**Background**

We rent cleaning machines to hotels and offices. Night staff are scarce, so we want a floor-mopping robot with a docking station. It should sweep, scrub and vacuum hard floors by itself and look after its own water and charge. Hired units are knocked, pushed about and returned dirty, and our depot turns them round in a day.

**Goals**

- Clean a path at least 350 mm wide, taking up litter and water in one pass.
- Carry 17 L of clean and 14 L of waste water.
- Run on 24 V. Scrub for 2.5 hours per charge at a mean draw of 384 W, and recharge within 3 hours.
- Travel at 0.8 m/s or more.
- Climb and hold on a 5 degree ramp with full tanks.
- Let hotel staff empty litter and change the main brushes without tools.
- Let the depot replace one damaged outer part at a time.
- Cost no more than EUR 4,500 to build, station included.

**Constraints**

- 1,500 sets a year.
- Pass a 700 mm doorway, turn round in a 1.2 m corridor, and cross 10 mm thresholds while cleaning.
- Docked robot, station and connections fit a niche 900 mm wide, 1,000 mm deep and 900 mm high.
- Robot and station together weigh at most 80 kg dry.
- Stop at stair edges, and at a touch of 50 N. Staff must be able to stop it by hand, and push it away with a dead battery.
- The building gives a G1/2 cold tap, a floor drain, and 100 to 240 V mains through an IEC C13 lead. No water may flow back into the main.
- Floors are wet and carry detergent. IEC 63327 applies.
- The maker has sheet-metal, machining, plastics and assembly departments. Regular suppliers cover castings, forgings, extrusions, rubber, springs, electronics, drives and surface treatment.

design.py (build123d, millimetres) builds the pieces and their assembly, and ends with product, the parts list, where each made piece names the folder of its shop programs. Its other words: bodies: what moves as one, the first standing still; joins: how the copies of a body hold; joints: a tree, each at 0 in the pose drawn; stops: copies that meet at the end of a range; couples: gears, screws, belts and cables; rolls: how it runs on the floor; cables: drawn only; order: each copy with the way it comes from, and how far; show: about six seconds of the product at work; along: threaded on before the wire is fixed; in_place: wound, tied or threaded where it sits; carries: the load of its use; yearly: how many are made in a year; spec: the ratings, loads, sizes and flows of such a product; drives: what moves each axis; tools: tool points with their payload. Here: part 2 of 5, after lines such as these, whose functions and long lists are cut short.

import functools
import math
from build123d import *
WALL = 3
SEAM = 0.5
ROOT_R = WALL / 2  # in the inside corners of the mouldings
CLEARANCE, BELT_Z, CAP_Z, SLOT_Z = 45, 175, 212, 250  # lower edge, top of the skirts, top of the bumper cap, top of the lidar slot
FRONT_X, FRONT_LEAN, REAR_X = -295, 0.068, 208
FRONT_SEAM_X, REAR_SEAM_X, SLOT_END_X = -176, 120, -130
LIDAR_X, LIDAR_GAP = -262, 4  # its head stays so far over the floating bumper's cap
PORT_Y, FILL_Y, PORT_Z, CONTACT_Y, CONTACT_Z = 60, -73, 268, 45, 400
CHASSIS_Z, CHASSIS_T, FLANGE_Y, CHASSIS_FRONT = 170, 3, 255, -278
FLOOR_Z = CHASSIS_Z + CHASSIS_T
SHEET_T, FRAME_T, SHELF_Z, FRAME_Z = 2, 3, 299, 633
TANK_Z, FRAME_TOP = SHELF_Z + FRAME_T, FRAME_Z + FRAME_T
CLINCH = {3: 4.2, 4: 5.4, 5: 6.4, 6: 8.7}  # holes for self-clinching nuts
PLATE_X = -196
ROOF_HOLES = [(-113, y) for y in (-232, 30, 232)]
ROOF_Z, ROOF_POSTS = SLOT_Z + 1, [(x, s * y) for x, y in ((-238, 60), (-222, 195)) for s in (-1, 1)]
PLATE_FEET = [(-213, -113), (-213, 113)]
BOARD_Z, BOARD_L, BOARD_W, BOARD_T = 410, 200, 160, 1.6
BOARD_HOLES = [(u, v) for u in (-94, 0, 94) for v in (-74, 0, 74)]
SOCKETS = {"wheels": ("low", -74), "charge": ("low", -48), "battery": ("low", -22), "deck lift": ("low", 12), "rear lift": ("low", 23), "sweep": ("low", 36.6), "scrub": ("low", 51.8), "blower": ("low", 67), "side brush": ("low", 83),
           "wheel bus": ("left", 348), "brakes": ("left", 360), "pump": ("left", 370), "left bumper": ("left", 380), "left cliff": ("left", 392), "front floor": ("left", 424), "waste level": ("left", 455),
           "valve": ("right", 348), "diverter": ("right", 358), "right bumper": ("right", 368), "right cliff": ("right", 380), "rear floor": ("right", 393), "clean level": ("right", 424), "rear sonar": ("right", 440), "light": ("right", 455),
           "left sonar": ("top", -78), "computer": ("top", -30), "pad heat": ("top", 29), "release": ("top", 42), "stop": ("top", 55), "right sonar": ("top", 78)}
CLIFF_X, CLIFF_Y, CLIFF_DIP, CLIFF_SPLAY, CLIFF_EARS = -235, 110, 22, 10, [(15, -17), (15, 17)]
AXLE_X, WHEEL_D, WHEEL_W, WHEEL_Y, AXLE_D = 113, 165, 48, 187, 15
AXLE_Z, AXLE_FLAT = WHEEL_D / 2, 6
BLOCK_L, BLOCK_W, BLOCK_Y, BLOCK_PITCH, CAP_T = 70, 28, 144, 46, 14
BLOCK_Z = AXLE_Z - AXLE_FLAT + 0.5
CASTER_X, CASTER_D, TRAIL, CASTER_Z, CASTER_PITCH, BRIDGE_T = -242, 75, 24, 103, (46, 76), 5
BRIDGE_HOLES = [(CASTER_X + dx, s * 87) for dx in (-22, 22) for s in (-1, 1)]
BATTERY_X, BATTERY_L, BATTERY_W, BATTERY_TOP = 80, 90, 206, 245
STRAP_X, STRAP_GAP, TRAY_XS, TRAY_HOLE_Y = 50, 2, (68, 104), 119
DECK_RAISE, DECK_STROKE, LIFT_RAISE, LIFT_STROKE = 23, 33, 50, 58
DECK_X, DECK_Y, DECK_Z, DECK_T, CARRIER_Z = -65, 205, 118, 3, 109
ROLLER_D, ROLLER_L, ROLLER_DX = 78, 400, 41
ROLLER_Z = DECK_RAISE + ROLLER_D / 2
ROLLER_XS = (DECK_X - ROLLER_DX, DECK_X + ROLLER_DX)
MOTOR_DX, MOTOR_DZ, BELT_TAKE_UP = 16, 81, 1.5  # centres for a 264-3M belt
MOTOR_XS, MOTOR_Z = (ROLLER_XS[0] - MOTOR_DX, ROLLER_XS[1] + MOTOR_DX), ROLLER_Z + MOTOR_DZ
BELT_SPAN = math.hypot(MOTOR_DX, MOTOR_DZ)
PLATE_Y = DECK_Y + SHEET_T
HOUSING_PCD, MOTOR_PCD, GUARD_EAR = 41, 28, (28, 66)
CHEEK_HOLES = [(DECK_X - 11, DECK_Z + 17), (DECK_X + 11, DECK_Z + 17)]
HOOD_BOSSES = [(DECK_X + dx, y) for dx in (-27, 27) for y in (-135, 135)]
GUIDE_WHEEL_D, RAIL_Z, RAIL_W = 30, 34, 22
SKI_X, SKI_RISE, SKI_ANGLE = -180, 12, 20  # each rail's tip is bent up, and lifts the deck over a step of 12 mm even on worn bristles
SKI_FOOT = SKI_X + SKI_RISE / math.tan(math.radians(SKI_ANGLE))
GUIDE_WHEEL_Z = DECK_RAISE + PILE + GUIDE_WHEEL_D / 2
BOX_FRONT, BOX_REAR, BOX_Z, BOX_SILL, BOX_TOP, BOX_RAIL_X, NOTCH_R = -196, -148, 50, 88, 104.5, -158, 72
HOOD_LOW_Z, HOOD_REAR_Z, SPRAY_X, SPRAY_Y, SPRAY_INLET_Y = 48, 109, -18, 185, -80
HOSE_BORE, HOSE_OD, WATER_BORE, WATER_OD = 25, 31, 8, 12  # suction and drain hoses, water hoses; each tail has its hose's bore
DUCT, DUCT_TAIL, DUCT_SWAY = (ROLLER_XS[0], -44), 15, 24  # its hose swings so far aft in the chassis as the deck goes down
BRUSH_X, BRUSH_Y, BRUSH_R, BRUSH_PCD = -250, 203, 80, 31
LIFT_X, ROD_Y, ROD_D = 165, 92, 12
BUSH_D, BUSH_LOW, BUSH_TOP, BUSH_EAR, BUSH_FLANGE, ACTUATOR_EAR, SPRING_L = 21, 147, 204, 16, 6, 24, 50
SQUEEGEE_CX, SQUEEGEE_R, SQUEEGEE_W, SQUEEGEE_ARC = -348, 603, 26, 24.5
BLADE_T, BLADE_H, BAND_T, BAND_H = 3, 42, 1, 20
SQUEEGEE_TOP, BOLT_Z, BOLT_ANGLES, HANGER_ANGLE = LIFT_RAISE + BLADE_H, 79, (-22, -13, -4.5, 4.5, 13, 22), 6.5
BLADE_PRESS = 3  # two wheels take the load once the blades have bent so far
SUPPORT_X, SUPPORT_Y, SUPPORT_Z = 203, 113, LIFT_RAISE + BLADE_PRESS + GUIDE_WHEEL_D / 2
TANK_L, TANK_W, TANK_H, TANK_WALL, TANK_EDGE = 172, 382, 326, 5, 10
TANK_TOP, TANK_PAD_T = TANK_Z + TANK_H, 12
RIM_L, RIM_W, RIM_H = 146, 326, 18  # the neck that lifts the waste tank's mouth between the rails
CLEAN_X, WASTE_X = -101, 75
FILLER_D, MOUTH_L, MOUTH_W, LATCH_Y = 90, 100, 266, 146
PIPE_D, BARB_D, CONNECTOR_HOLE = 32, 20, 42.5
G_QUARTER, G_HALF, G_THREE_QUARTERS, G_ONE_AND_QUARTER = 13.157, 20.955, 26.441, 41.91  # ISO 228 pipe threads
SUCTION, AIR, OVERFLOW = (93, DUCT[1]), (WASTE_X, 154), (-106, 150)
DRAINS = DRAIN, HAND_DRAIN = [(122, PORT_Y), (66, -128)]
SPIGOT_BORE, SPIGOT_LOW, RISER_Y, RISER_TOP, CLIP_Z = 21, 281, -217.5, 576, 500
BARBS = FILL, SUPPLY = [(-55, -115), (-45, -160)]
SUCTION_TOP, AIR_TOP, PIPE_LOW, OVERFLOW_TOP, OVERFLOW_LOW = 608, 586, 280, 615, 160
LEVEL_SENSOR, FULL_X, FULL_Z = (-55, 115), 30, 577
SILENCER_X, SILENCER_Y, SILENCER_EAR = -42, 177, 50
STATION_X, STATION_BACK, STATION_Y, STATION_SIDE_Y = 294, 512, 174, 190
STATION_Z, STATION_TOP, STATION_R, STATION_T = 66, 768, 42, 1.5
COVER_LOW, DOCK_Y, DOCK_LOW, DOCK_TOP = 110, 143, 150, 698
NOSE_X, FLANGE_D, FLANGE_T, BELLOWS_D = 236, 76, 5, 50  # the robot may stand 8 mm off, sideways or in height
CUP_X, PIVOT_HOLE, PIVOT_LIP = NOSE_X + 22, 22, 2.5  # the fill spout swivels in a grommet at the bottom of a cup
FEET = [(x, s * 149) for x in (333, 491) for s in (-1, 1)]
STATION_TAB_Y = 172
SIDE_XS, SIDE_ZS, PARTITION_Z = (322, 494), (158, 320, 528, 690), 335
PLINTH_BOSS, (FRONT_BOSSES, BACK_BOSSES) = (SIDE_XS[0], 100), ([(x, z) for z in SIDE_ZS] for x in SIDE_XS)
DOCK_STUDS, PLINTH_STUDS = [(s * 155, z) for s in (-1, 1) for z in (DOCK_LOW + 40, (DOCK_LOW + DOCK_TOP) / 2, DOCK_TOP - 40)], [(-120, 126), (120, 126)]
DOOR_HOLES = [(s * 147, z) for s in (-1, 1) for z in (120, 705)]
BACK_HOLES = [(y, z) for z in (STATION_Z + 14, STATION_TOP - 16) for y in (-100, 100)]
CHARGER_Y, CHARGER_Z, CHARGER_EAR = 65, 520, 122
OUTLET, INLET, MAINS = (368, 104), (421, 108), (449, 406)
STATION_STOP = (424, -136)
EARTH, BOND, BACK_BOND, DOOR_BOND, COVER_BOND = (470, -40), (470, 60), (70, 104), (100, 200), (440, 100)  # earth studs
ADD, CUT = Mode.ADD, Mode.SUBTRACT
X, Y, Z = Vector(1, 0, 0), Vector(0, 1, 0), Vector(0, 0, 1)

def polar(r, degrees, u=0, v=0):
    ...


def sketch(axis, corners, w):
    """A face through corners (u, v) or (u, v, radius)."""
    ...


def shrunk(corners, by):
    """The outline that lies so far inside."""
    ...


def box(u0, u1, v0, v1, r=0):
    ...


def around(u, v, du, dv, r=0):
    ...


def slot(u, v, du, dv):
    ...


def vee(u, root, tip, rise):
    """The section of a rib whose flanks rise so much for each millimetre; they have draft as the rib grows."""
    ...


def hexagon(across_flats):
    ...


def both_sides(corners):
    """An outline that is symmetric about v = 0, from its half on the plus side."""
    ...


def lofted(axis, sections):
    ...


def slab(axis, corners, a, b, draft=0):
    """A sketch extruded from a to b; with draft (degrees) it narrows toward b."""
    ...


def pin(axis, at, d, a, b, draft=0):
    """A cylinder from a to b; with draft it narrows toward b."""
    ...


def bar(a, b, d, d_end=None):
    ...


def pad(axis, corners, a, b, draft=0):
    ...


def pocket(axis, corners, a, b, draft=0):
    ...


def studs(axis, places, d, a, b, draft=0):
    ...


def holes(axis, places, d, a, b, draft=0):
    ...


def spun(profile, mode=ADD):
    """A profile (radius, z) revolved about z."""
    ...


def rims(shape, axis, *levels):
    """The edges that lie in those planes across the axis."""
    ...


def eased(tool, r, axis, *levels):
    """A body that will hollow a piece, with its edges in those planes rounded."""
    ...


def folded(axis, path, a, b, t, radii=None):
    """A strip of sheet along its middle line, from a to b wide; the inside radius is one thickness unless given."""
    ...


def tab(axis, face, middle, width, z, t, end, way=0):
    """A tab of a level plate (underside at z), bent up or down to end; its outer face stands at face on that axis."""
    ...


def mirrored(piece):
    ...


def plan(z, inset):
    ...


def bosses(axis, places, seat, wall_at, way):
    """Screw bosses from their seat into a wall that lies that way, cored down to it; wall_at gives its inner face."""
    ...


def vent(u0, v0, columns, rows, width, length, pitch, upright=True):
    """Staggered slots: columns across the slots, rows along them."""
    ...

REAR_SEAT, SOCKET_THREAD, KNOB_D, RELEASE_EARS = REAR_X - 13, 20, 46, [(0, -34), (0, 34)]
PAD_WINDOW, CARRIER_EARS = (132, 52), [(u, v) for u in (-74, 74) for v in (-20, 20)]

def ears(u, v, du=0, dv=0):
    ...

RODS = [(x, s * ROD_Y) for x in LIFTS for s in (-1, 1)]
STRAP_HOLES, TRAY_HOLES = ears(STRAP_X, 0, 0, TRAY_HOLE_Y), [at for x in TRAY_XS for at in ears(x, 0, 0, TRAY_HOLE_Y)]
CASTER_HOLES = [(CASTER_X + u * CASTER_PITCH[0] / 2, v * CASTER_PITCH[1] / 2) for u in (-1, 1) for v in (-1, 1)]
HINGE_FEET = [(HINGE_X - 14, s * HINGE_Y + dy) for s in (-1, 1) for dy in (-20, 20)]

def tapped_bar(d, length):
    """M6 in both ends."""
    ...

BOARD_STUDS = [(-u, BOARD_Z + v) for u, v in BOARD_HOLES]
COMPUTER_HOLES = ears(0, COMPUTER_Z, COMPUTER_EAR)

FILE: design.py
def make_electronics_plate():
    """Its upper flange lies under the hinges, and takes the lid's moment."""
    x, low, high = PLATE_X + FRAME_T / 2, TANK_Z + FRAME_T / 2, FRAME_Z - FRAME_T / 2
    with BuildPart() as p:
        pad("x", box(-128, 128, TANK_Z + 7, FRAME_Z - 7), PLATE_X, PLATE_X + FRAME_T)
        for _, y in PLATE_FEET:
            folded("y", [(x, TANK_Z + 12), (x, low), (PLATE_X - 27, low)], y - 12, y + 12, FRAME_T)
        folded("y", [(x, FRAME_Z - 12), (x, high), (PLATE_X - 24, high)], -96, 96, FRAME_T)
        holes("z", PLATE_FEET, 4.5, TANK_Z, TANK_Z + FRAME_T)
        holes("z", HINGE_FEET, CLINCH[4], FRAME_Z - FRAME_T, FRAME_Z)
        holes("x", BOARD_STUDS, CLINCH[3], PLATE_X, PLATE_X + FRAME_T)
        holes("x", COMPUTER_HOLES, CLINCH[4], PLATE_X, PLATE_X + FRAME_T)
    return p.part


LIDAR_HOLES = ears(LIDAR_X + 10, 0, 0, 34)
ROOF_WAYS = [(-100, 196), (100, 196)]
CLIFFS = [Pos(CLIFF_X, s * CLIFF_Y, ROOF_Z + SHEET_T) * Rot(0, 0, -s * CLIFF_SPLAY) for s in (-1, 1)]
CLIFF_HOLES = [tuple((at * Pos(u, v, 0)).position)[:2] for at in CLIFFS for u, v in CLIFF_EARS]


def make_slot_roof():
    """Roof and back wall of the lidar slot. The wall stands on the chassis, and four posts hang the front from the shelf."""
    back = SLOT_END_X + 5
    with BuildPart() as p:
        pad("z", [(x, y, *r) if x < 0 else (back - 8, y) for x, y, *r in plan(ROOF_Z + SHEET_T, WALL + 1.5)], ROOF_Z, ROOF_Z + SHEET_T)
        folded("y", [(back - 14, ROOF_Z + 1), (back, ROOF_Z + 1), (back, FLOOR_Z + 8)], -256, 256, SHEET_T)
        for s in (-1, 1):  # the bumper's sides pass here
            pocket("x", box(s * 245, s * 265, FLOOR_Z, CAP_Z + 3, 3), back - 1, back + 1)
        for x, y in ROOF_HOLES:
            folded("y", [(back, FLOOR_Z + 14), (back, FLOOR_Z + 1), (x + 8, FLOOR_Z + 1)], y - 12, y + 12, SHEET_T)
        holes("z", ROOF_HOLES, 4.5, FLOOR_Z, FLOOR_Z + SHEET_T)
        holes("z", [(LIDAR_X, 0)], 47, ROOF_Z, ROOF_Z + SHEET_T)
        add([at * slab("z", around(-22, 0, 38, 22, 6), -SHEET_T, 0) for at in CLIFFS], mode=CUT)
        holes("z", ROOF_POSTS, 6.6, ROOF_Z, ROOF_Z + SHEET_T)
        holes("z", LIDAR_HOLES + CLIFF_HOLES, CLINCH[3], ROOF_Z, ROOF_Z + SHEET_T)
        holes("x", ROOF_WAYS, 18, back - 1, back + 1)
    return p.part


def make_battery_tray():
    """Hangs under the chassis: four screws from below let the battery down."""
    y, top, low = BATTERY_W / 2 + 2, CHASSIS_Z - 1, CLEARANCE + 1
    with BuildPart() as p:
        folded("x", [(-y - 23, top), (-y, top), (-y, low), (y, low), (y, top), (y + 23, top)], BATTERY_X - BATTERY_L / 2, BATTERY_X + BATTERY_L / 2, SHEET_T)
        holes("z", TRAY_HOLES, 5.5, top - 1, top + 1)
        holes("z", STRAP_HOLES, 10, top - 1, top + 1)
        holes("z", ears(BATTERY_X - 30, 0, 0, 85), 8, CLEARANCE, CLEARANCE + SHEET_T)  # drains
    return p.part


def make_battery_strap():
    y, low, top = BATTERY_W / 2 + 1.5, FLOOR_Z + 1, BATTERY_TOP + STRAP_GAP + 1
    with BuildPart() as p:
        folded("x", [(-y - 22.5, low), (-y, low), (-y, top), (y, top), (y, low), (y + 22.5, low)], STRAP_X - 12, STRAP_X + 12, SHEET_T)
        holes("z", STRAP_HOLES, 5.5, low - 1, low + 1)
    return p.part


def make_caster_bridge():
    low, top = CASTER_Z + BRIDGE_T / 2, CHASSIS_Z - BRIDGE_T / 2
    with BuildPart() as p:
        folded("x", [(-99, top), (-63, top), (-63, low), (63, low), (63, top), (99, top)], CASTER_X - 34, CASTER_X + 34, BRIDGE_T)
        holes("z", BRIDGE_HOLES, 6.6, CHASSIS_Z - BRIDGE_T, CHASSIS_Z)
        holes("z", CASTER_HOLES, CLINCH[6], CASTER_Z, CASTER_Z + BRIDGE_T)
    return p.part


BLOCK_H, BLOCK_TAP, BLOCK_WINDOW = CHASSIS_Z - BLOCK_Z, 20, around(0, 52, 26, 50, 9)
SEAT_TOP = AXLE_Z - BLOCK_Z + AXLE_D / 2


def make_wheel_block():
    """Origin on the parting face; the hub motor's 15 mm shaft lies in the seat."""
    with BuildPart() as p:
        pad("y", box(-BLOCK_L / 2, BLOCK_L / 2, 0, BLOCK_H), -BLOCK_W / 2, BLOCK_W / 2)
        pocket("y", box(-AXLE_D / 2, AXLE_D / 2, -20, SEAT_TOP, AXLE_D / 2), -BLOCK_W / 2, BLOCK_W / 2)
        pocket("y", BLOCK_WINDOW, -BLOCK_W / 2, BLOCK_W / 2)
        for end, way in ((0, 1), (BLOCK_H, -1)):
            holes("z", ears(0, 0, BLOCK_PITCH / 2), 8, end, end + way * BLOCK_TAP)
            holes("z", ears(0, 0, BLOCK_PITCH / 2), 6.8, end, end + way * (BLOCK_TAP + 4))
    return p.part


CAP_BORE = 8.5


def make_wheel_cap():
    """Bears on the flat of the shaft."""
    with BuildPart() as p:
        pad("z", around(0, 0, BLOCK_L, BLOCK_W), -CAP_T, 0)
        holes("z", ears(0, 0, BLOCK_PITCH / 2), 9, -CAP_T, 0)
        holes("z", ears(0, 0, BLOCK_PITCH / 2), 15, -CAP_T, CAP_BORE - CAP_T)
    return p.part


# ---- Brush deck
BRUSH_HOLES = ears(BRUSH_X, BRUSH_Y, BRUSH_PCD / 2)
BELT_TURNS = [math.degrees(math.atan2(x0 - x1, MOTOR_DZ)) for x0, x1 in zip(ROLLER_XS, MOTOR_XS)]
GUARD_HOLES = [polar(math.hypot(*GUARD_EAR), 90 + turn + s * math.degrees(math.atan2(*GUARD_EAR)), x, ROLLER_Z) for x, turn in zip(ROLLER_XS, BELT_TURNS) for s in (-1, 1)]
HOUSING_ANGLES = (90, 210, 330)
HOUSING_HOLES = [polar(HOUSING_PCD / 2, a, x, ROLLER_Z) for x in ROLLER_XS for a in HOUSING_ANGLES]
MOTOR_HOLES = [polar(MOTOR_PCD / 2, a, x, MOTOR_Z) for x in MOTOR_XS for a in (45, 135, 225, 315)]
DECK_TOP, CARRIER_TOP = DECK_Z + DECK_T, CARRIER_Z + DECK_T


def make_deck_bridge():
    """Hangs on the lift, and reaches forward to the side brush"""
    x0, x1, y = DECK_X - 35, DECK_X + 35, DECK_Y - 7
    with BuildPart() as p:
        pad("z", [(x0, -y, 4), (x1, -y, 4), (x1, y, 4), (BRUSH_X + 65, y, 30), (BRUSH_X + 20, BRUSH_Y + 24, 20), (BRUSH_X - 24, BRUSH_Y + 24, 22), (BRUSH_X - 24, BRUSH_Y - 24, 22), (BRUSH_X + 10, BRUSH_Y - 24, 20), (x0, 120, 20)], DECK_Z, DECK_TOP)
        for s in (-1, 1):
            tab("y", s * DECK_Y, DECK_X, 40, DECK_Z, DECK_T, CHEEK_HOLES[0][1] + 9)
        holes("y", CHEEK_HOLES, CLINCH[5], -DECK_Y, DECK_Y)
        for places, d in ((RODS[:2], 6.6), ([(DECK_X, 0)], 8.5), (HOOD_BOSSES, CLINCH[4]), ([DUCT], HOSE_OD + 4), ([(BRUSH_X, BRUSH_Y)], 14), (BRUSH_HOLES, 3.4)):
            holes("z", places, d, DECK_Z, DECK_TOP)
    return p.part


def cheek(side, outline):
    """A side plate of the deck. Its rail has a window for the guide wheel, and runs out ahead in a ski, whose ramp the plate's edge follows."""
    y, low, middle, edge = side * (DECK_Y + SHEET_T / 2), RAIL_Z + 5, RAIL_Z + SHEET_T / 2, side * (PLATE_Y + RAIL_W)
    ramp = [(SKI_X, RAIL_Z + SKI_RISE + 1), (SKI_X + (SKI_RISE + 1 + RAIL_Z - low) / math.tan(math.radians(SKI_ANGLE)), low)]
    pad("y", [*ramp, (22, low), *outline], side * DECK_Y, side * PLATE_Y)
    folded("x", [(y, low + 5), (y, middle), (edge, middle)], SKI_FOOT + 8, 19, SHEET_T)
    folded("y", [(SKI_X, middle + SKI_RISE), (SKI_FOOT, middle), (SKI_FOOT + 12, middle)], side * (PLATE_Y + 3), edge, SHEET_T)
    pocket("z", around(DECK_X, side * PLATE_Y, GUIDE_WHEEL_D + 6, 26, 3), RAIL_Z, low)
    holes("y", CHEEK_HOLES, 5.5, side * DECK_Y, side * PLATE_Y)
    holes("y", [(DECK_X, GUIDE_WHEEL_Z)], 6.2, side * DECK_Y, side * PLATE_Y)


def box_window(side, top, play):
    """The dust box's way through a side plate, with a notch for its rail."""
    front, rear, low = BOX_FRONT - 0.5, BOX_REAR + 0.5, BOX_Z - SHEET_T - play
    pocket("y", [(front, BOX_Z), (BOX_RAIL_X - 0.5, BOX_Z), (BOX_RAIL_X - 0.5, low), (rear + 3, low), (rear + 3, BOX_Z + 8), (rear, BOX_Z + 8), (rear, top), (front, top)], side * DECK_Y, side * PLATE_Y)


def make_drive_plate():
    with BuildPart() as p:
        cheek(-1, [(22, 166, 14), (-150, 166, 14), (-166, 116, 8), (-206, 116, 5), (-206, RAIL_Z + SKI_RISE + 1, 8)])
        box_window(-1, BOX_TOP + 0.5, 0)
        for places, d in (([(x, ROLLER_Z) for x in ROLLER_XS], 23), (HOUSING_HOLES + GUARD_HOLES, CLINCH[3])):
            holes("y", places, d, -DECK_Y, -PLATE_Y)
        for places, d in (([(x, MOTOR_Z) for x in MOTOR_XS], 16.2), (MOTOR_HOLES, 3.4)):  # the motors slide, to set the belts
            add([slab("y", slot(x, z, d, d + 2 * BELT_TAKE_UP), -DECK_Y, -PLATE_Y) for x, z in places], mode=CUT)
    return p.part


def make_roller_door():
    """With the deck lowered and the right dust box out, two thumb screws free it, and the rollers draw out at the right hatch."""
    top = CHEEK_HOLES[0][1] + 11
    with BuildPart() as p:
        cheek(1, [(22, HOOD_REAR_Z, 20), (DECK_X + 32, HOOD_REAR_Z, 6), (DECK_X + 24, top, 6), (DECK_X - 24, top, 6), (DECK_X - 32, DECK_Z - 0.5, 6), (-172, DECK_Z - 0.5, 6), (SKI_X, BOX_TOP)])
        box_window(1, BOX_TOP + 0.5, 0.4)
        holes("y", [(x, ROLLER_Z) for x in ROLLER_XS], 6.6, DECK_Y, PLATE_Y)
    return p.part


def make_box_rail():
    """Both dust boxes slide on it; it is welded into the drive plate."""
    x, z = BOX_REAR + 1.5, BOX_Z - SHEET_T / 2
    with BuildPart() as p:
        folded("y", [(BOX_RAIL_X, z), (x, z), (x, BOX_Z + 7.5)], -PLATE_Y, PLATE_Y, SHEET_T)
    return p.part


HOOD_T = 2.5


def make_brush_housing():
    """The rollers throw litter up between them. Its fold, the partition, turns that forward over the sweep roller and down into the dust boxes; fine dust leaves by the tail."""
    low, high, rear, fold = BOX_TOP + 0.5 + HOOD_T / 2, DECK_Z - HOOD_T / 2, HOOD_REAR_Z - HOOD_T / 2, 93
    lip, cups = BOX_FRONT - 0.5 - HOOD_T, [at for at in HOOD_BOSSES if at[0] > DECK_X]
    with BuildPart() as p:
        folded("y", [(lip - 0.7, 95), (lip, low), (-168, low), (-146, high), (DECK_X - 12, high), (DECK_X + 8, fold), (DECK_X + 13, fold), (DECK_X + 22, rear), (15.8, rear), (19.5, 47)], -DECK_Y, DECK_Y, HOOD_T, (1, 5, 20, 20, 1, 1, 2, 22))
        add(slab("z", box(-220, 40, 0.3 - DECK_Y, DECK_Y - 0.3), 40, 125, 0.6), mode=Mode.INTERSECT)
        pocket("z", box(0, 40, -DECK_Y, DECK_Y), 40, HOOD_LOW_Z)
        holes("z", [(CASTER_X, 0)], 2 * NOTCH_R + 1, 90, 125, 1)
        holes("z", [(DECK_X, 0)], 22, 80, 125, 1)  # way to the lift's nut
        studs("z", cups, 14, HOOD_REAR_Z - HOOD_T, DECK_Z, 1)
        holes("z", cups, 9.4, HOOD_REAR_Z - 5, DECK_Z - HOOD_T, 1)
        holes("z", HOOD_BOSSES, 4.5, DECK_Z - HOOD_T, DECK_Z)
        studs("z", [DUCT], HOSE_BORE + 0.4, DECK_Z, DECK_Z + DUCT_TAIL, 0.6)
        holes("z", [DUCT], HOSE_BORE - 4, DECK_Z - HOOD_T, DECK_Z + DUCT_TAIL, 0.6)
        pad("z", around(SPRAY_X, 0, 9.6, 2 * SPRAY_Y - 4.4, 2.8), HOOD_REAR_Z, HOOD_REAR_Z + 0.8, 10)  # locates the spray pipe
        holes("z", [(SPRAY_X, y) for y in range(-175, 176, 35)], 1, HOOD_REAR_Z - HOOD_T, HOOD_REAR_Z + 1)  # small enough to share the water evenly
    return p.part


def make_spray_pipe():
    """A half pipe, hot-plate welded over the drip holes"""
    with BuildPart() as p:
        pad("z", around(0, 0, 14, 2 * SPRAY_Y, 5), 0, 9, 2)
        fillet(rims(p.part, "z", 9), 2)
        add(eased(slab("z", around(0, 0, 10, 2 * SPRAY_Y - 4, 3), 0, 7, 2), 1, "z", 7), mode=CUT)
        studs("z", [(0, SPRAY_INLET_Y)], WATER_BORE + 0.5, 9, 24, 1)
        holes("z", [(0, SPRAY_INLET_Y)], 5, 7, 24, 1)
    return p.part


@functools.cache
def make_dust_box():
    """The left one. The two meet behind the caster, and each draws out at its own hatch, whichever way the caster stands."""
    outline, grip = box(BOX_FRONT, BOX_REAR, -226, -0.5, 4), (-171, -160)
    notch = lambda by: pin("z", (CASTER_X, 0), 2 * (NOTCH_R + by), BOX_TOP, BOX_Z, -1)
    drains = [(x, -y - 12 * (k % 2)) for k, x in enumerate((-187, -176, -165)) for y in range(72, 170, 24)]
    with BuildPart() as p:
        add(slab("z", outline, BOX_TOP, BOX_Z, 1) - notch(0))
        add(slab("z", shrunk(outline, 2), BOX_TOP, BOX_Z + 2, 1) - notch(2), mode=CUT)
        pocket("x", [(-198, BOX_TOP + 1), (-197, BOX_SILL, 4), (-7, BOX_SILL, 4), (-6, BOX_TOP + 1)], BOX_REAR - 6, BOX_REAR + 1)  # mouth toward the sweep roller
        holes("z", drains, 4, BOX_Z, BOX_Z + 2)
        # detent behind the side plate, whose ramp of 30 degrees lets go at about 40 N, and a stop outside it
        pad("x", [(-0.7 - DECK_Y, BOX_Z + 0.5), (1.9 - DECK_Y, BOX_Z - 1), (3 - DECK_Y, BOX_Z - 1), (9 - DECK_Y, BOX_Z + 0.5)], *grip)
        pad("z", box(*grip, -PLATE_Y - 2.3, -PLATE_Y - 0.5), BOX_Z, BOX_Z - 3, 1)
    return p.part


def make_right_dust_box():
    return mirrored(make_dust_box())


def egg(r0, r1):
    """Round both pulleys of a belt."""
    lean = math.asin((r0 - r1) / BELT_SPAN) / 2
    u0, u1 = r0 * math.tan(math.pi / 4 + lean), r1 * math.tan(math.pi / 4 - lean)
    return [(-u0, -r0, r0), (u0, -r0, r0), (u1, BELT_SPAN + r1, r1), (-u1, BELT_SPAN + r1, r1)]


GUARD_R, GUARD_END_R = 27.5, 20.5


def make_belt_guard():
    with BuildPart() as p:
        pad("z", egg(GUARD_R, GUARD_END_R), 0, 41.5, 0.7)
        pad("z", slot(0, GUARD_EAR[1], 2 * GUARD_EAR[0] + 10, 10), 0, 2.5)
        pocket("z", egg(GUARD_R - 2, GUARD_END_R - 2), 0, 39.5, 0.7)
        pocket("y", [(-19.5, -1), (19.5, -1), (18, 22.6), (-18, 22.6)], -15, -GUARD_R - 1)  # the side plate's rail closes this notch, and lets water out
        holes("z", ears(0, GUARD_EAR[1], GUARD_EAR[0]), 3.4, 0, 2.5)
    return p.part


BEARING_ID, BEARING_OD, BEARING_W, RACE_D = 12, 28, 8, 17.1  # 6001-2RS
HOUSING_D, HOUSING_FLANGE, HOUSING_FLANGE_T, HOUSING_L, HOUSING_LIP = 34, 48, 4, 18, 23


def make_bearing_housing():
    """Two 6001 bearings, shut in by the drive plate"""
    seat = BEARING_OD / 2
    with BuildPart() as p:
        spun([(seat + 0.4, 0), (HOUSING_FLANGE / 2, 0), (HOUSING_FLANGE / 2, HOUSING_FLANGE_T), (HOUSING_D / 2, HOUSING_FLANGE_T), (HOUSING_D / 2, HOUSING_L - 0.5), (HOUSING_D / 2 - 0.5, HOUSING_L), (HOUSING_LIP / 2, HOUSING_L), (HOUSING_LIP / 2, 2 * BEARING_W), (seat, 2 * BEARING_W), (seat, 0.4)])
        holes("z", [polar(HOUSING_PCD / 2, a) for a in HOUSING_ANGLES], 3.4, 0, HOUSING_FLANGE_T)
    return p.part


DOG_AF, DOG_L, SHAFT_L = 14, 21, 37


def make_drive_shaft():
    """From hexagon bar; the hexagon is the roller's drive dog"""
    r = BEARING_ID / 2
    with BuildPart() as p:
        pad("z", hexagon(DOG_AF), -DOG_L, SHAFT_L)
        spun([(0, -DOG_L), (6.5, -DOG_L), (8.5, 2 - DOG_L), (8.5, 0), (r, 0), (r, SHAFT_L - 0.5), (r - 0.5, SHAFT_L), (0, SHAFT_L)], Mode.INTERSECT)
    return p.part


PIN_COLLAR = DECK_Y - ROLLER_L / 2
PIN_L, PIN_D, PIN_SEAT = PIN_COLLAR + BEARING_W + 1, 16, BEARING_ID - 0.02


def make_idler_pin():
    r, end = PIN_SEAT / 2, PIN_L
    with BuildPart() as p:
        spun([(3, 0), (PIN_D / 2, 0), (PIN_D / 2, PIN_COLLAR), (r, PIN_COLLAR), (r, end - 0.8), (r - 0.8, end), (3, end)])
    return p.part


DECK_ROD_L, LIFT_ROD_L = BUSH_TOP + DECK_STROKE - DECK_TOP, BUSH_TOP + LIFT_STROKE - CARRIER_TOP


def make_deck_rod():
    return tapped_bar(ROD_D, DECK_ROD_L)


def make_lift_rod():
    return tapped_bar(ROD_D, LIFT_ROD_L)


SPRING_D, SPRING_WIRE, SPRING_COILS, SPRING_FREE = 14, 1.4, 13, 66  # 21 N as fitted, 1.3 N/mm, 27 mm from solid


def make_float_spring():
    """Presses a tool on the floor, and lets it ride over bumps"""
    return make_ring(SPRING_D - 2 * SPRING_WIRE, SPRING_D, 0, SPRING_L)


# ---- Squeegee; its pieces have their origin at the centre of its arc
NOZZLE = (SQUEEGEE_CX + SQUEEGEE_R, 0)
HANGERS = [polar(SQUEEGEE_R, s * HANGER_ANGLE, SQUEEGEE_CX) for s in (-1, 1)]
FRONT_BLADE_R, REAR_BLADE_R = SQUEEGEE_R - SQUEEGEE_W / 2 - BLADE_T, SQUEEGEE_R + SQUEEGEE_W / 2
BLADE_NOTCHES, RIB_ANGLE, RIB_R = (-18, -9, 0, 9, 18), 0.4, 1


def make_lift_carrier():
    edge, through = SUPPORT_Y - 7, (CARRIER_Z, CARRIER_TOP)
    with BuildPart() as p:
        pad("z", both_sides([(LIFT_X - 15, edge, 8), (SUPPORT_X + 24, edge, 12), (263, 80, 10), (263, 15), (NOZZLE[0] - 15, 15, 14)]), *through)
        for s in (-1, 1):
            tab("y", s * SUPPORT_Y, SUPPORT_X, 28, CARRIER_Z, DECK_T, SUPPORT_Z - 9)
            pocket("z", around(211, s * 48, 44, 48, 10), *through)
        holes("y", [(SUPPORT_X, SUPPORT_Z)], 6.2, -SUPPORT_Y, SUPPORT_Y)
        for places, d in ((RODS[2:], 6.6), ([(LIFT_X, 0)], 8.5), (HANGERS, 5.5)):
            holes("z", places, d, *through)
    return p.part


def arc_slot(width, z):
    half, angle = width / 2, SQUEEGEE_ARC - 1.5
    on = lambda r, a: Vector(*polar(r, a), z)
    tip = lambda s: on(SQUEEGEE_R, s * angle) + Vector(*polar(half, s * (angle + 90)))
    outer, inner = SQUEEGEE_R + half, SQUEEGEE_R - half
    return Wire([Edge.make_three_point_arc(*points) for points in ((on(outer, -angle), on(outer, 0), on(outer, angle)), (on(outer, angle), tip(1), on(inner, angle)), (on(inner, angle), on(inner, 0), on(inner, -angle)), (on(inner, -angle), tip(-1), on(outer, -angle)))])


def radial_holes(angles, d, z):
    add([bar((*polar(SQUEEGEE_R - 25, a), z), (*polar(SQUEEGEE_R + 25, a), z), d) for a in angles], mode=CUT)


def make_squeegee_body(drilled=True):
    low, top, hangers = SQUEEGEE_TOP - 25, SQUEEGEE_TOP + WALL, [(x - SQUEEGEE_CX, y) for x, y in HANGERS]
    with BuildPart() as p:
        extrude(Face(arc_slot(SQUEEGEE_W + 2 * BLADE_T, SQUEEGEE_TOP)), WALL, dir=Z)
        add(Solid.make_loft([arc_slot(SQUEEGEE_W - 0.3, low), arc_slot(SQUEEGEE_W + 0.2, SQUEEGEE_TOP)], ruled=True))
        channel = Solid.make_loft([arc_slot(SQUEEGEE_W - 5.4, low), arc_slot(SQUEEGEE_W - 6, SQUEEGEE_TOP)], ruled=True)
        # a rib each side of each bolt takes its clamping; the middle pair leads the suction down to the floor
        rib = lofted("z", [(SQUEEGEE_TOP, around(SQUEEGEE_R, 0, 23, 2.4)), (low, around(SQUEEGEE_R, 0, 23, 1.8))])
        cells = channel.cut(*(rib.rotate(Axis.Z, a + s * (RIB_ANGLE if a else 1.1)) for a in (0, *BOLT_ANGLES) for s in (-1, 1))).solids()
        add([cell.fillet(RIB_R, [edge for edge in cell.edges() if edge.center().Z > low + 1]) for cell in cells], mode=CUT)
        # the outermost ribs close the channel's ends, and stay 5 mm off the floor
        end = lofted("z", [(low, around(SQUEEGEE_R, 0, 25, 1.8)), (LIFT_RAISE + BLADE_PRESS + 5, around(SQUEEGEE_R + 3, 0, 18, 1.5))])
        add([end.rotate(Axis.Z, s * (BOLT_ANGLES[-1] + RIB_ANGLE)) for s in (-1, 1)])
        studs("z", [(SQUEEGEE_R, 0)], 25.4, top, top + 30, 0.6)
        fillet([edge for edge in rims(p.part, "z", top) if edge.is_closed], ROOT_R)
        holes("z", [(SQUEEGEE_R, 0)], 19.4, SQUEEGEE_TOP, top + 30, -0.6)
        studs("z", hangers, 12.5, top, CARRIER_Z, 1)
        holes("z", hangers, 6, CARRIER_Z - 9, CARRIER_Z)
        holes("z", hangers, 5.6, CARRIER_Z - 9, top, 1)
        if drilled:
            radial_holes(BOLT_ANGLES, 4.5, BOLT_Z)
    return p.part

def curved_strip(r, t, z0, z1, notches=()):
    with BuildPart() as p:
        revolve(sketch("y", box(r, r + t, z0, z1), 0).rotate(Axis.Z, -SQUEEGEE_ARC), Axis.Z, 2 * SQUEEGEE_ARC)
        radial_holes(BOLT_ANGLES, 4.5, BOLT_Z)
        if notches:
            radial_holes(notches, 9, z0 + 3.5)
    return p.part


def make_front_blade():
    """Its notches, 8 mm high, let the water in when it is bent."""
    return curved_strip(FRONT_BLADE_R, BLADE_T, LIFT_RAISE, SQUEEGEE_TOP, BLADE_NOTCHES)


def make_rear_blade():
    return curved_strip(REAR_BLADE_R, BLADE_T, LIFT_RAISE, SQUEEGEE_TOP)


def make_front_strip():
    return curved_strip(FRONT_BLADE_R - BAND_T, BAND_T, BOLT_Z - BAND_H / 2, BOLT_Z + BAND_H / 2)


def make_rear_strip():
    return curved_strip(REAR_BLADE_R + BLADE_T, BAND_T, BOLT_Z - BAND_H / 2, BOLT_Z + BAND_H / 2)


# ---- Tanks and air path
def tank_body(by=0):
    """Two flutes stiffen each broad side. It shrinks away from its mould, and needs no draft."""
    x, y = TANK_L / 2, TANK_W / 2
    side = [(x, 72, 18), (x - 7, 90, 18), (x - 7, 108, 18), (x, 126, 18), (x, y, 24)]
    with BuildPart() as p:
        pad("z", shrunk(both_sides(side + [(-u, v, r) for u, v, r in side[::-1]]), by), by, TANK_H - by)
        levels = p.edges().group_by(Axis.Z)
        fillet(levels[0] + levels[-1], TANK_EDGE - by)
    return p.part


TIE_W, TIE_H, TIE_ZS = 30, 64, (105, 215)


def waste_body(by=0):
    """Two tunnels tie its broad sides together against the blower's 15 kPa."""
    x = TANK_L / 2 - by
    with BuildPart() as p:
        add(tank_body(by))
        for z in TIE_ZS:
            add(lofted("x", [(u, slot(0, z, TIE_W + 2 * by - taper, TIE_H + 2 * by - taper)) for u, taper in ((-x - 1, 0), (0, 5), (x + 1, 0))]), mode=CUT)
        mouths = [edge for edge in p.edges() if abs(abs(edge.center().X) - x) < 0.01 and edge.bounding_box().size.Y < 2 * TIE_W and abs(edge.center().Y) < TIE_W]
        fillet(mouths, TANK_EDGE - by)
        add(eased(slab("z", around(0, 0, RIM_L - 2 * by, RIM_W - 2 * by, 20 - by), TANK_H - 30, TANK_H + RIM_H - by), 5, "z", TANK_H + RIM_H - by))  # the mouth's neck
    return p.part


CLEAN_FLOOR = [((x - CLEAN_X, y), d) for (x, y), d in [(at, BARB_D) for at in BARBS + [LEVEL_SENSOR]] + [(OVERFLOW, CONNECTOR_HOLE)]]
WASTE_FLOOR = [((x - WASTE_X, y), d) for (x, y), d in ((SUCTION, CONNECTOR_HOLE), (AIR, CONNECTOR_HOLE), (DRAIN, SPIGOT_BORE), (HAND_DRAIN, SPIGOT_BORE))]
FULL_HOLE, CLIP_HOLE = (FULL_X - WASTE_X, FULL_Z - TANK_Z), (HAND_DRAIN[0] - WASTE_X, CLIP_Z - TANK_Z)
MOUTH = around(0, 0, MOUTH_L, MOUTH_W, 15)
LATCHES = ears(0, 0, 0, LATCH_Y)
GASKET_T, GASKET_SEAT, TANK_LID_T = 5, 3.5, 8  # the foam is squeezed by 30%, down to the heads of the rivet nuts


def make_clean_tank():
    """17 litres, 12 mm under the overflow."""
    with BuildPart() as p:
        add(tank_body() - tank_body(TANK_WALL))
        holes("z", [(0, 0)], FILLER_D, TANK_H - 6, TANK_H)
        for at, d in CLEAN_FLOOR:
            holes("z", [at], d, 0, 6)
    return p.part


def make_waste_tank():
    with BuildPart() as p:
        add(waste_body() - waste_body(TANK_WALL))
        pocket("z", MOUTH, TANK_H + RIM_H - 6, TANK_H + RIM_H)
        holes("y", [FULL_HOLE], BARB_D, -TANK_W / 2, 6 - TANK_W / 2)
        holes("y", [CLIP_HOLE], 7, -TANK_W / 2, 6 - TANK_W / 2)
        holes("z", LATCHES, 7, TANK_H + RIM_H - 6, TANK_H + RIM_H)
        for at, d in WASTE_FLOOR:
            holes("z", [at], d, 0, 6)
    return p.part


def make_tank_gasket():
    with BuildPart() as p:
        pad("z", around(0, 0, MOUTH_L + 36, MOUTH_W + 54, 25), 0, GASKET_T)
        pocket("z", around(0, 0, MOUTH_L + 15, MOUTH_W + 6, 15), 0, GASKET_T)
        holes("z", LATCHES, 11.5, 0, GASKET_T)
    return p.part


def make_tank_lid():
    with BuildPart() as p:
        pad("z", around(0, 0, MOUTH_L + 38, MOUTH_W + 56, 26), 0, TANK_LID_T)
        holes("z", LATCHES, 6, 0, TANK_LID_T)
    return p.part


BASKET_YS, BASKET_DEPTH, COLLAR_AT, BAG_NECK = (-120, -68), 180, (SUCTION[0] - WASTE_X, SUCTION_TOP + 17 - TANK_TOP - RIM_H), 32
BASKET, WING_Y = box(1 - MOUTH_L / 2, MOUTH_L / 2 - 1, *BASKET_YS, 15), sum(BASKET_YS) / 2


def make_debris_basket():
    """Hangs in the tank's mouth by two wings. Its notch holds the filter bag's collar, and pushes that on to the suction elbow; ribs keep the air's way open round the bag."""
    (x, z), r, floor = COLLAR_AT, BAG_NECK / 2, 2 - BASKET_DEPTH
    with BuildPart() as p:
        pad("z", BASKET, 2, -BASKET_DEPTH, 0.6)
        pad("z", around(0, WING_Y, MOUTH_L + 12, 20, 3), 0, 2)
        pocket("z", shrunk(BASKET, 2), 2, floor, 0.6)
        for y, way in zip(BASKET_YS, (1, -1)):
            add([lofted("z", [(w, vee(u, y + way * root, y + way * tip, 3)) for w, root, tip in ((z - r - 8, 1.5, 3.6), (floor, 3, 8.5))]) for u in range(-28, 29, 14)])
        pocket("y", [(x - r - 2, 3), (x - r + 0.5, z - r, 15), (x + r - 0.5, z - r, 15), (x + r + 2, 3)], BASKET_YS[1] - 5, BASKET_YS[1] + 1)
        add([slab("z", slot(u, WING_Y, 3, 30), -BASKET_DEPTH, floor) for u in range(-35, 36, 7)], mode=CUT)
    return p.part


def standpipe(length):
    with BuildPart() as p:
        spun(box(PIPE_D / 2 - 2, PIPE_D / 2, 0, length))
    return p.part


def make_suction_pipe():
    return standpipe(SUCTION_TOP - PIPE_LOW)


def make_air_pipe():
    return standpipe(AIR_TOP - PIPE_LOW)


def make_overflow_pipe():
    """Vents the clean tank, and leads an overfill down through the chassis."""
    return standpipe(OVERFLOW_TOP - OVERFLOW_LOW)


def make_silencer():
    outline = around(0, 0, 92, 84, 10)
    with BuildPart() as p:
        pad("z", outline, 0, 90, 1)
        pad("z", slot(0, 0, 14, 2 * SILENCER_EAR + 14), 0, 2.5)
        pocket("z", shrunk(outline, 2.5), 0, 87.5, 1)
        pocket("x", [(-18, -1), (18, -1), (15, 45, 14), (-15, 45, 14)], 40, 50)
        add(lofted("z", [(88, around(18, 0, 2.7, 40)), (38, around(18, 0, 0.9, 36))]))
        holes("z", ears(0, 0, 0, SILENCER_EAR), 4.5, 0, 2.5)
    return p.part


PAD_D, PAD_T, PAD_STUD, PAD_X = 30, 2, 17, REAR_X + WALL


def make_charging_pad():
    """M6 stud; the ring terminal and a thermistor's lug lie between two nuts."""
    with BuildPart() as p:
        spun([(0, -PAD_STUD), (2.3, -PAD_STUD), (3, 0.7 - PAD_STUD), (3, -2), (2.2, -2), (2.2, 0), (PAD_D / 2, 0), (PAD_D / 2, PAD_T - 0.5), (PAD_D / 2 - 0.5, PAD_T), (0, PAD_T)])
    return p.part


def make_contact_carrier():
    """Holds both pads over a window in the rear panel, so that only a flame-retardant grade that bears 200 C lies near them"""
    length, width = PAD_WINDOW
    with BuildPart() as p:
        pad("z", around(0, 0, length + 30, width + 12, 8), 0, WALL, 2)
        pad("z", around(0, 0, length - 0.6, width - 0.6, 7.7), 0, -WALL, 1)
        pocket("z", around(0, 0, length - 4.2, width - 4.2, 5.9), 0, -WALL, -1)
        pad("z", around(0, 0, 1.8, width - 3), 0, -WALL, 1)
        holes("z", ears(0, 0, CONTACT_Y), 6.6, 0, WALL)
        holes("z", CARRIER_EARS, 4.5, 0, WALL)
    return p.part


FUSE_PEGS, PEG_V = [(28, -30), (-28, -30)], BOARD_W / 2 - 6.6
SOCKET_PEGS = [(offset - SOCKETS[name][1], PEG_V if SOCKETS[name][0] == "top" else -PEG_V)  # Mini-Fit Jr. headers
               for name, offsets in (("sweep", (-4.2, 4.2)), ("scrub", (-4.2, 4.2)), ("blower", (-4.2, 4.2)), ("computer", (0,))) for offset in offsets]


def make_power_board():
    with BuildPart() as p:
        pad("z", around(0, 0, BOARD_L, BOARD_W, 3), 0, BOARD_T)
        for places, d in ((BOARD_HOLES, 3.2), (SOCKET_PEGS, 3), (FUSE_PEGS, 2.4)):
            holes("z", places, d, 0, BOARD_T)
    return p.part


# ---- Station
FACE_X = STATION_X + STATION_T
BACK_X = STATION_BACK - STATION_T
STATION_FLOOR = STATION_Z + STATION_T
STATION_LAMPS = [(493, -108), (493, -132)]
PUMP_FEET, VALVE_FEET = [(OUTLET[0] - 32, -105), (OUTLET[0], -68)], [(INLET[0] + 26, -105), (INLET[0], -68)]
UNIT_HOLES = PUMP_FEET + VALVE_FEET
DOCK_WINDOW = box(-DOCK_Y, DOCK_Y, DOCK_LOW, DOCK_TOP, 28)
BEACON = around(0, 670, 22, 14, 4)
PLUNGER_EARS = [(s * CONTACT_Y, CONTACT_Z + dz) for s in (-1, 1) for dz in (-20, 20)]


def make_station_base():
    y = STATION_TAB_Y - 5
    with BuildPart() as p:
        pad("z", box(FACE_X + 5, BACK_X - 5, -y, y), STATION_Z, STATION_FLOOR)
        tab("x", FACE_X, 0, 2 * y - 4, STATION_Z, STATION_T, DOCK_LOW - 12, -1)
        tab("x", BACK_X, 0, 240, STATION_Z, STATION_T, STATION_Z + 24)
        for s in (-1, 1):
            tab("y", s * STATION_TAB_Y, PLINTH_BOSS[0], 24, STATION_Z, STATION_T, PLINTH_BOSS[1] + 10)
        holes("y", [PLINTH_BOSS], 4.5, -STATION_TAB_Y, STATION_TAB_Y)
        holes("x", PLINTH_STUDS, 5.8, FACE_X, FACE_X + STATION_T)
        holes("x", BACK_HOLES[:2], CLINCH[3], BACK_X - STATION_T, BACK_X)
        holes("z", FEET, 9, STATION_Z, STATION_FLOOR)
        holes("z", UNIT_HOLES, CLINCH[3], STATION_Z, STATION_FLOOR)
        holes("z", [EARTH, BOND], 4, STATION_Z, STATION_FLOOR)
        add([slab("z", slot(335 + 10 * k, 45, 4, 130), STATION_Z, STATION_FLOOR) for k in range(10)], mode=CUT)  # cooling air comes in, and a leak runs out
    return p.part


def make_station_back():
    x, y = BACK_X + STATION_T / 2, STATION_TAB_Y - STATION_T / 2
    with BuildPart() as p:
        pad("x", box(5 - STATION_TAB_Y, STATION_TAB_Y - 5, STATION_Z, STATION_TOP - 4), BACK_X, STATION_BACK)
        folded("z", [(x - 28, -y), (x, -y), (x, y), (x - 28, y)], 95, 735, STATION_T)
        pocket("x", box(-135, 135, 130, 695, 10), BACK_X, STATION_BACK)
        holes("y", BACK_BOSSES, 4.5, -STATION_TAB_Y, STATION_TAB_Y)
        holes("x", BACK_HOLES, 3.4, BACK_X, STATION_BACK)
        holes("x", DOOR_HOLES, CLINCH[3], BACK_X, STATION_BACK)
        holes("x", [BACK_BOND], 4, BACK_X, STATION_BACK)
    return p.part


def make_station_upright():
    """Stands on the cover's studs, and holds the front edge of a side; turned over, it fits the left"""
    x, y = FACE_X + WALL + STATION_T / 2, STATION_TAB_Y - STATION_T / 2
    with BuildPart() as p:
        folded("z", [(x, DOCK_Y + 2), (x, y), (SIDE_XS[0] + 11, y)], SIDE_ZS[0] - 12, SIDE_ZS[-1] + 12, STATION_T)
        holes("x", DOCK_STUDS, 5.8, x - 1, x + 1)
        holes("y", FRONT_BOSSES, 4.5, y - 1, y + 1)
    return p.part


PARTITION_WAYS = [(465, -40), (445, 100)]


def make_station_partition():
    """Keeps hoses and valves below it from the mains above; its tongue reaches into the nose"""
    face, through = STATION_TAB_Y - STATION_T, (PARTITION_Z, PARTITION_Z + SHEET_T)
    edge, wing, front = face - 5, STATION_SIDE_Y - WALL - 1, FACE_X + WALL + 2.5
    with BuildPart() as p:
        pad("z", both_sides([(NOSE_X + WALL + 1, 100), (front, 103), (front, edge), (SIDE_XS[0] + 16, edge), (SIDE_XS[0] + 16, wing, 3), (SIDE_XS[1] - 16, wing, 3), (SIDE_XS[1] - 16, edge), (BACK_X - 1, edge)]), *through)
        for x in SIDE_XS:
            for s in (-1, 1):
                tab("y", s * face, x, 20, PARTITION_Z, SHEET_T, SIDE_ZS[1] - 8)
        holes("y", [(x, SIDE_ZS[1]) for x in SIDE_XS], 4.5, -face, face)
        holes("z", PARTITION_WAYS, 18, *through)
    return p.part


CHARGER_HOLES = ears(CHARGER_Y, CHARGER_Z, 0, CHARGER_EAR)
CONTROLLER_Y, CONTROLLER_Z, CONTROLLER_EAR = -73, 520, 52
CONTROLLER_HOLES = ears(CONTROLLER_Y, CONTROLLER_Z, CONTROLLER_EAR)


def make_station_door():
    with BuildPart() as p:
        pad("x", box(-156, 156, 110, 715, 6), STATION_BACK, STATION_BACK + STATION_T)
        holes("x", DOOR_HOLES, 3.4, STATION_BACK, STATION_BACK + STATION_T)
        holes("x", CHARGER_HOLES + CONTROLLER_HOLES, CLINCH[3], STATION_BACK, STATION_BACK + STATION_T)
        holes("x", [DOOR_BOND], 4, STATION_BACK, STATION_BACK + STATION_T)
        add([slab("x", slot(y, 672, 4, 34), STATION_BACK, STATION_BACK + STATION_T) for y in range(-120, 121, 10)], mode=CUT)  # the charger's heat leaves
    return p.part


def make_station_cover():
    x, top, y = STATION_X + STATION_T / 2, STATION_TOP - STATION_T / 2, STATION_Y - SEAM
    with BuildPart() as p:
        folded("y", [(x, COVER_LOW), (x, top), (BACK_X - STATION_T / 2, top), (BACK_X - STATION_T / 2, STATION_TOP - 26)], -y, y, STATION_T, (STATION_R - STATION_T, STATION_T))
        fillet(p.edges().filter_by(Axis.X).group_by(Axis.Z)[0], 28)
        pocket("x", DOCK_WINDOW, STATION_X, FACE_X)
        holes("x", BACK_HOLES[2:], CLINCH[3], BACK_X - STATION_T, BACK_X)
        holes("z", [STATION_STOP], 22.5, top - 1, top + 1)
        holes("z", STATION_LAMPS, 5.2, top - 1, top + 1)
    return p.part


def make_dock_panel():
    face, nose = STATION_X - 1, box(-108, 108, PORT_Z - 45, CONTACT_Z + 45, 20)
    with BuildPart() as p:
        pad("x", box(-164, 164, DOCK_LOW - 9, DOCK_TOP + 10, 20), FACE_X, FACE_X + WALL)
        pad("x", shrunk(DOCK_WINDOW, 0.4), FACE_X, face)
        pocket("x", shrunk(DOCK_WINDOW, 3.4), FACE_X + WALL, face + WALL)
        holes("x", DOCK_STUDS, 5.8, FACE_X, FACE_X + WALL)
        pad("x", BEACON, face, face - 5, 15)  # the mark that the rear camera steers by
        pocket("x", shrunk(BEACON, 2.3), face + WALL, face + WALL - 5, 5)
        # the nose with contacts, spout and drain receiver
        on_nose = lambda x: [edge for edge in rims(p.part, "x", x) if abs(edge.center().Y) < 110 and PORT_Z - 50 < edge.center().Z < CONTACT_Z + 50]
        pad("x", nose, face, NOSE_X, 3)
        pocket("x", shrunk(nose, WALL - 0.15), face + WALL, NOSE_X + WALL, 3)
        fillet(on_nose(face) + on_nose(NOSE_X + WALL), ROOT_R)
        fillet(on_nose(face + WALL) + on_nose(NOSE_X), ROOT_R + WALL)
        studs("x", [(PORT_Y, PORT_Z)], 36, NOSE_X + WALL, NOSE_X + 15, 1)
        studs("x", [(PORT_Y, PORT_Z)], HOSE_BORE + 0.5, NOSE_X + 15, NOSE_X + 45, 0.6)
        holes("x", [(PORT_Y, PORT_Z)], 31, NOSE_X, NOSE_X + 12.5, 0.6)
        holes("x", [(PORT_Y, PORT_Z)], HOSE_BORE - 4.4, NOSE_X + 12.5, NOSE_X + 45, 0.6)
        studs("x", [(FILL_Y, PORT_Z)], 42, NOSE_X + WALL, CUP_X + WALL, 2)
        fillet([edge for edge in rims(p.part, "x", NOSE_X + WALL) if edge.is_closed and edge.radius > 17], ROOT_R)
        holes("x", [(FILL_Y, PORT_Z)], 36, NOSE_X, CUP_X, 2)
        holes("x", [(FILL_Y, PORT_Z)], PIVOT_HOLE, CUP_X, CUP_X + WALL)
        holes("x", [(-CONTACT_Y, CONTACT_Z), (CONTACT_Y, CONTACT_Z)], 21, NOSE_X, NOSE_X + WALL)
        bosses("x", PLUNGER_EARS, NOSE_X + 13, lambda y, z: NOSE_X + WALL, -1)
    return p.part


RECESS_Y = STATION_SIDE_Y - 9


def station_side(side):
    """A tray whose front and top edges are chamfered."""
    outline = lambda front, rest, r: [(STATION_X - 1 + front, STATION_Z + rest), (STATION_BACK - rest, STATION_Z + rest), (STATION_BACK - rest, STATION_TOP - 1 - front), (STATION_X - 1 + front, STATION_TOP - 1 - front, r)]
    add(lofted("y", [(side * STATION_Y, outline(0, 0, STATION_R)), (side * STATION_SIDE_Y, outline(13, 0.4, STATION_R - 13))]))
    room = lofted("y", [(side * STATION_Y, outline(3.8, WALL, STATION_R - 3.8)), (side * (STATION_SIDE_Y - WALL), outline(14.4, WALL + 0.3, STATION_R - 14.4))])
    add(eased(room, ROOT_R, "y", side * (STATION_SIDE_Y - WALL)), mode=CUT)
    bosses("y", [PLINTH_BOSS, *FRONT_BOSSES, *BACK_BOSSES], side * STATION_TAB_Y, lambda x, z: side * (STATION_SIDE_Y - WALL), side)


def make_station_right():
    with BuildPart() as p:
        station_side(1)
    return p.part


def make_station_left():
    with BuildPart() as p:
        station_side(-1)
        for recess, floor in ((box(341, 452, 78, 134, 12), RECESS_Y), (around(*MAINS, 38, 56, 6), RECESS_Y + 4)):
            pad("y", shrunk(recess, -WALL), WALL - STATION_SIDE_Y - 0.5, WALL - floor, 5)
            fillet([edge for edge in rims(p.part, "y", WALL - STATION_SIDE_Y) if edge in p.edges(Select.LAST)], ROOT_R)
            add(eased(slab("y", recess, -STATION_SIDE_Y, -floor, 5), ROOT_R, "y", -floor), mode=CUT)
        holes("y", [OUTLET], 30.5, -RECESS_Y, WALL - RECESS_Y)
        holes("y", [INLET], 21.5, -RECESS_Y, WALL - RECESS_Y)
        pocket("y", around(*MAINS, 27.4, 47.4, 1), -RECESS_Y - 4, WALL - RECESS_Y - 4)  # switched IEC 60320 C14 inlet
        add([slab("y", s, -STATION_SIDE_Y, WALL - STATION_SIDE_Y) for s in vent(365, 361, 20, 4, 2, 14.5, 4, False)], mode=CUT)
    return p.part


SPOUT_X, SEAL_X = CUP_X - PIVOT_LIP, REAR_X - 9  # its collar, and its O-ring as docked
SPOUT_OUT, SPOUT_IN, SPOUT_BORE, SPOUT_D, SPOUT_THREAD, COLLAR_D, COLLAR_T = SPOUT_X - SEAL_X + 5.5, 35, 5.5, 12, 19, 18, 4
JOURNAL_D, JOURNAL_L = 14, WALL + 2 * PIVOT_LIP
HEAD_D, NECK_D, NECK_L, GROOVE_D, GROOVE_W, SEAL_Z = 11.6, 9, 12, 8.7, 2.7, SPOUT_X - SEAL_X  # O-ring 8.5 x 2, squeezed by 17%
BEAD_D, BEAD_L = WATER_BORE + 1, 4


def make_fill_spout():
    bore, r, tail, head, neck = SPOUT_BORE / 2, SPOUT_D / 2, WATER_BORE / 2, HEAD_D / 2, NECK_D / 2
    near, far = SEAL_Z - GROOVE_W / 2, SEAL_Z + GROOVE_W / 2
    with BuildPart() as p:
        spun([(bore, -SPOUT_IN), (tail - 0.5, -SPOUT_IN), (BEAD_D / 2, BEAD_L - SPOUT_IN), (tail, BEAD_L - SPOUT_IN), (tail, -SPOUT_THREAD), (4.8, -SPOUT_THREAD), (r, 1.2 - SPOUT_THREAD), (r, -JOURNAL_L - 3), (4.8, -JOURNAL_L - 3),
              (4.8, -JOURNAL_L), (JOURNAL_D / 2, -JOURNAL_L), (JOURNAL_D / 2, 0), (COLLAR_D / 2, 0), (COLLAR_D / 2, COLLAR_T), (head, COLLAR_T), (head, near - 1 - NECK_L), (neck, near - 1 - NECK_L), (neck, near - 1), (head, near - 1), (head, near),
              (GROOVE_D / 2, near), (GROOVE_D / 2, far), (head, far), (head, far + 0.5), (tail, SPOUT_OUT), (bore, SPOUT_OUT)])
    return p.part


FUNNEL_D, FUNNEL_L, FUNNEL_MOUTH, SOCKET_BORE, SOCKET_L, SOCKET_SEAL, SOCKET_TAP = 44, 16, 36, 12, 34, 20, 10


def make_fill_socket():
    """From the rear panel's outer face: a funnel that leads the spout into a reamed bore, M20 x 1.5 for its nut, and G1/4 for the check valve"""
    bore, r, tap = SOCKET_BORE / 2, SOCKET_THREAD / 2, G_QUARTER / 2
    with BuildPart() as p:
        spun([(FUNNEL_MOUTH / 2, FUNNEL_L), (bore, -2), (bore, -SOCKET_SEAL), (bore - 0.1, -SOCKET_SEAL), (bore - 0.1, SOCKET_TAP - SOCKET_L), (tap, SOCKET_TAP - SOCKET_L), (tap, -SOCKET_L),
              (9, -SOCKET_L), (9, -13), (r, -12), (r, 0), (FUNNEL_D / 2, 0), (FUNNEL_D / 2, FUNNEL_L)])
    return p.part


HOSE_D = 34


def make_drain_plate():
    with BuildPart() as p:
        add(lofted("z", [(0, around(0, 0, 106, 106, 4)), (3.5, around(0, 0, 100, 100, 3))]))
        pocket("z", around(0, 0, 96, 96, 2), 3.5, 3, 30)  # leaves a rim
        studs("z", [(0, 0)], HOSE_D + 11, 3, 19, 10)
        fillet([edge for edge in rims(p.part, "z", 3) if edge.is_closed], ROOT_R)
        holes("z", [(0, 0)], HOSE_D + 4.5, 0, 10, 12.7)
        holes("z", [(0, 0)], HOSE_D - 0.8, 0, 19, 1)
    return p.part


# ---- Standard parts
def make_screw(spec):
    """ISO 4762, 7380, 10642 and 4026, thread-forming screws, threaded rod and DIN 464 thumb screws."""
    kind, size = spec.split()[:2]
    d, length = map(float, size.lstrip("M").split("x"))
    r, key = d / 2, {3: 2, 4: 2.5, 5: 3, 6: 4, 8: 6}.get(d, 0)
    head, high = {"ISO4762": ({3: 5.5, 4: 7, 5: 8.5, 6: 10, 8: 13}.get(d), d), "ISO7380": ({3: 5.7, 4: 7.6, 5: 9.5, 6: 10.5, 8: 14}.get(d), 0.55 * d), "TAPPING": (1.9 * d, 0.83 * d), "DIN464": (4 * d, 2.3 * d)}.get(kind, (d, 0))
    crown = {"ISO4762": [(r, 0), (head / 2, 0), (head / 2, 0.9 * high), (0.45 * head, high)], "ISO7380": [(r, 0), (head / 2, 0), (head / 2, 0.15 * high), (0.45 * head, 0.4 * high), (0.21 * head, high)],
             "TAPPING": [(r, 0), (head / 2, 0), (head / 2, 0.58 * high), (0.33 * head, high)], "DIN464": [(r, 0), (d, 0), (d, 0.7 * high), (head / 2, 0.7 * high), (head / 2, high)], "ISO10642": [(r, -0.62 * d), (1.12 * d, 0)]}.get(kind, [(r, 0)])
    tip = [(0.2 * r, -length), (r, 0.8 * d - length)] if kind == "TAPPING" else [(0.78 * r, -length), (r, 0.12 * d - length)]
    with BuildPart() as p:
        spun([(0, -length), *tip, *crown, (0, high)])
        if kind == "TAPPING":
            add([slab("z", around(0, 0, *arms), high - 0.4 * d, high) for arms in ((0.9 * d, 0.2 * d), (0.2 * d, 0.9 * d))], mode=CUT)
        elif kind.startswith("ISO"):
            pocket("z", hexagon(key * (0.75 if kind == "ISO4026" else 1)), high - 0.35 * d, high)
    return p.part


def make_nut(d, across_flats, high):
    with BuildPart() as p:
        pad("z", hexagon(across_flats), 0, high)
        holes("z", [(0, 0)], d, 0, high)
    return p.part


def make_clinch_nut(d):
    r, shank, (body, high) = d / 2, CLINCH[d] / 2, {3: (3.15, 1.5), 4: (3.95, 2), 5: (4.35, 2), 6: (5.5, 4)}[d]
    return make_round((r, -0.9), (shank, -0.9), (shank, 0), (body, 0), (body, high), (r, high))


def make_flange_nut():
    with BuildPart() as p:
        pad("z", hexagon(7), 0, 5.5)
        studs("z", [(0, 0)], 9.8, 0, 1.2)
        holes("z", [(0, 0)], 4, 0, 5.5)
    return p.part


def make_rivet_nut():
    """Closed at its end, and drawn as set."""
    return make_round((0, -14), (3.5, -14), (3.5, -TANK_WALL - 1.5), (5, -TANK_WALL - 1.5), (5, -TANK_WALL), (3.5, -TANK_WALL), (3.5, 0), (5.5, 0), (5.5, GASKET_SEAT), (2.5, GASKET_SEAT), (2.5, -9), (0, -9))


def make_ball_stud():
    """Origin on the face of its boss."""
    with BuildPart() as p:
        spun([(0, -13.5), (1.6, -13.5), (3.1, -11, 2), (2.2, -8), (2.2, -2), (1.95, -2), (1.95, 7), (1.4, 8), (0, 8)])
        pad("z", hexagon(8), -2, 0)
    return p.part
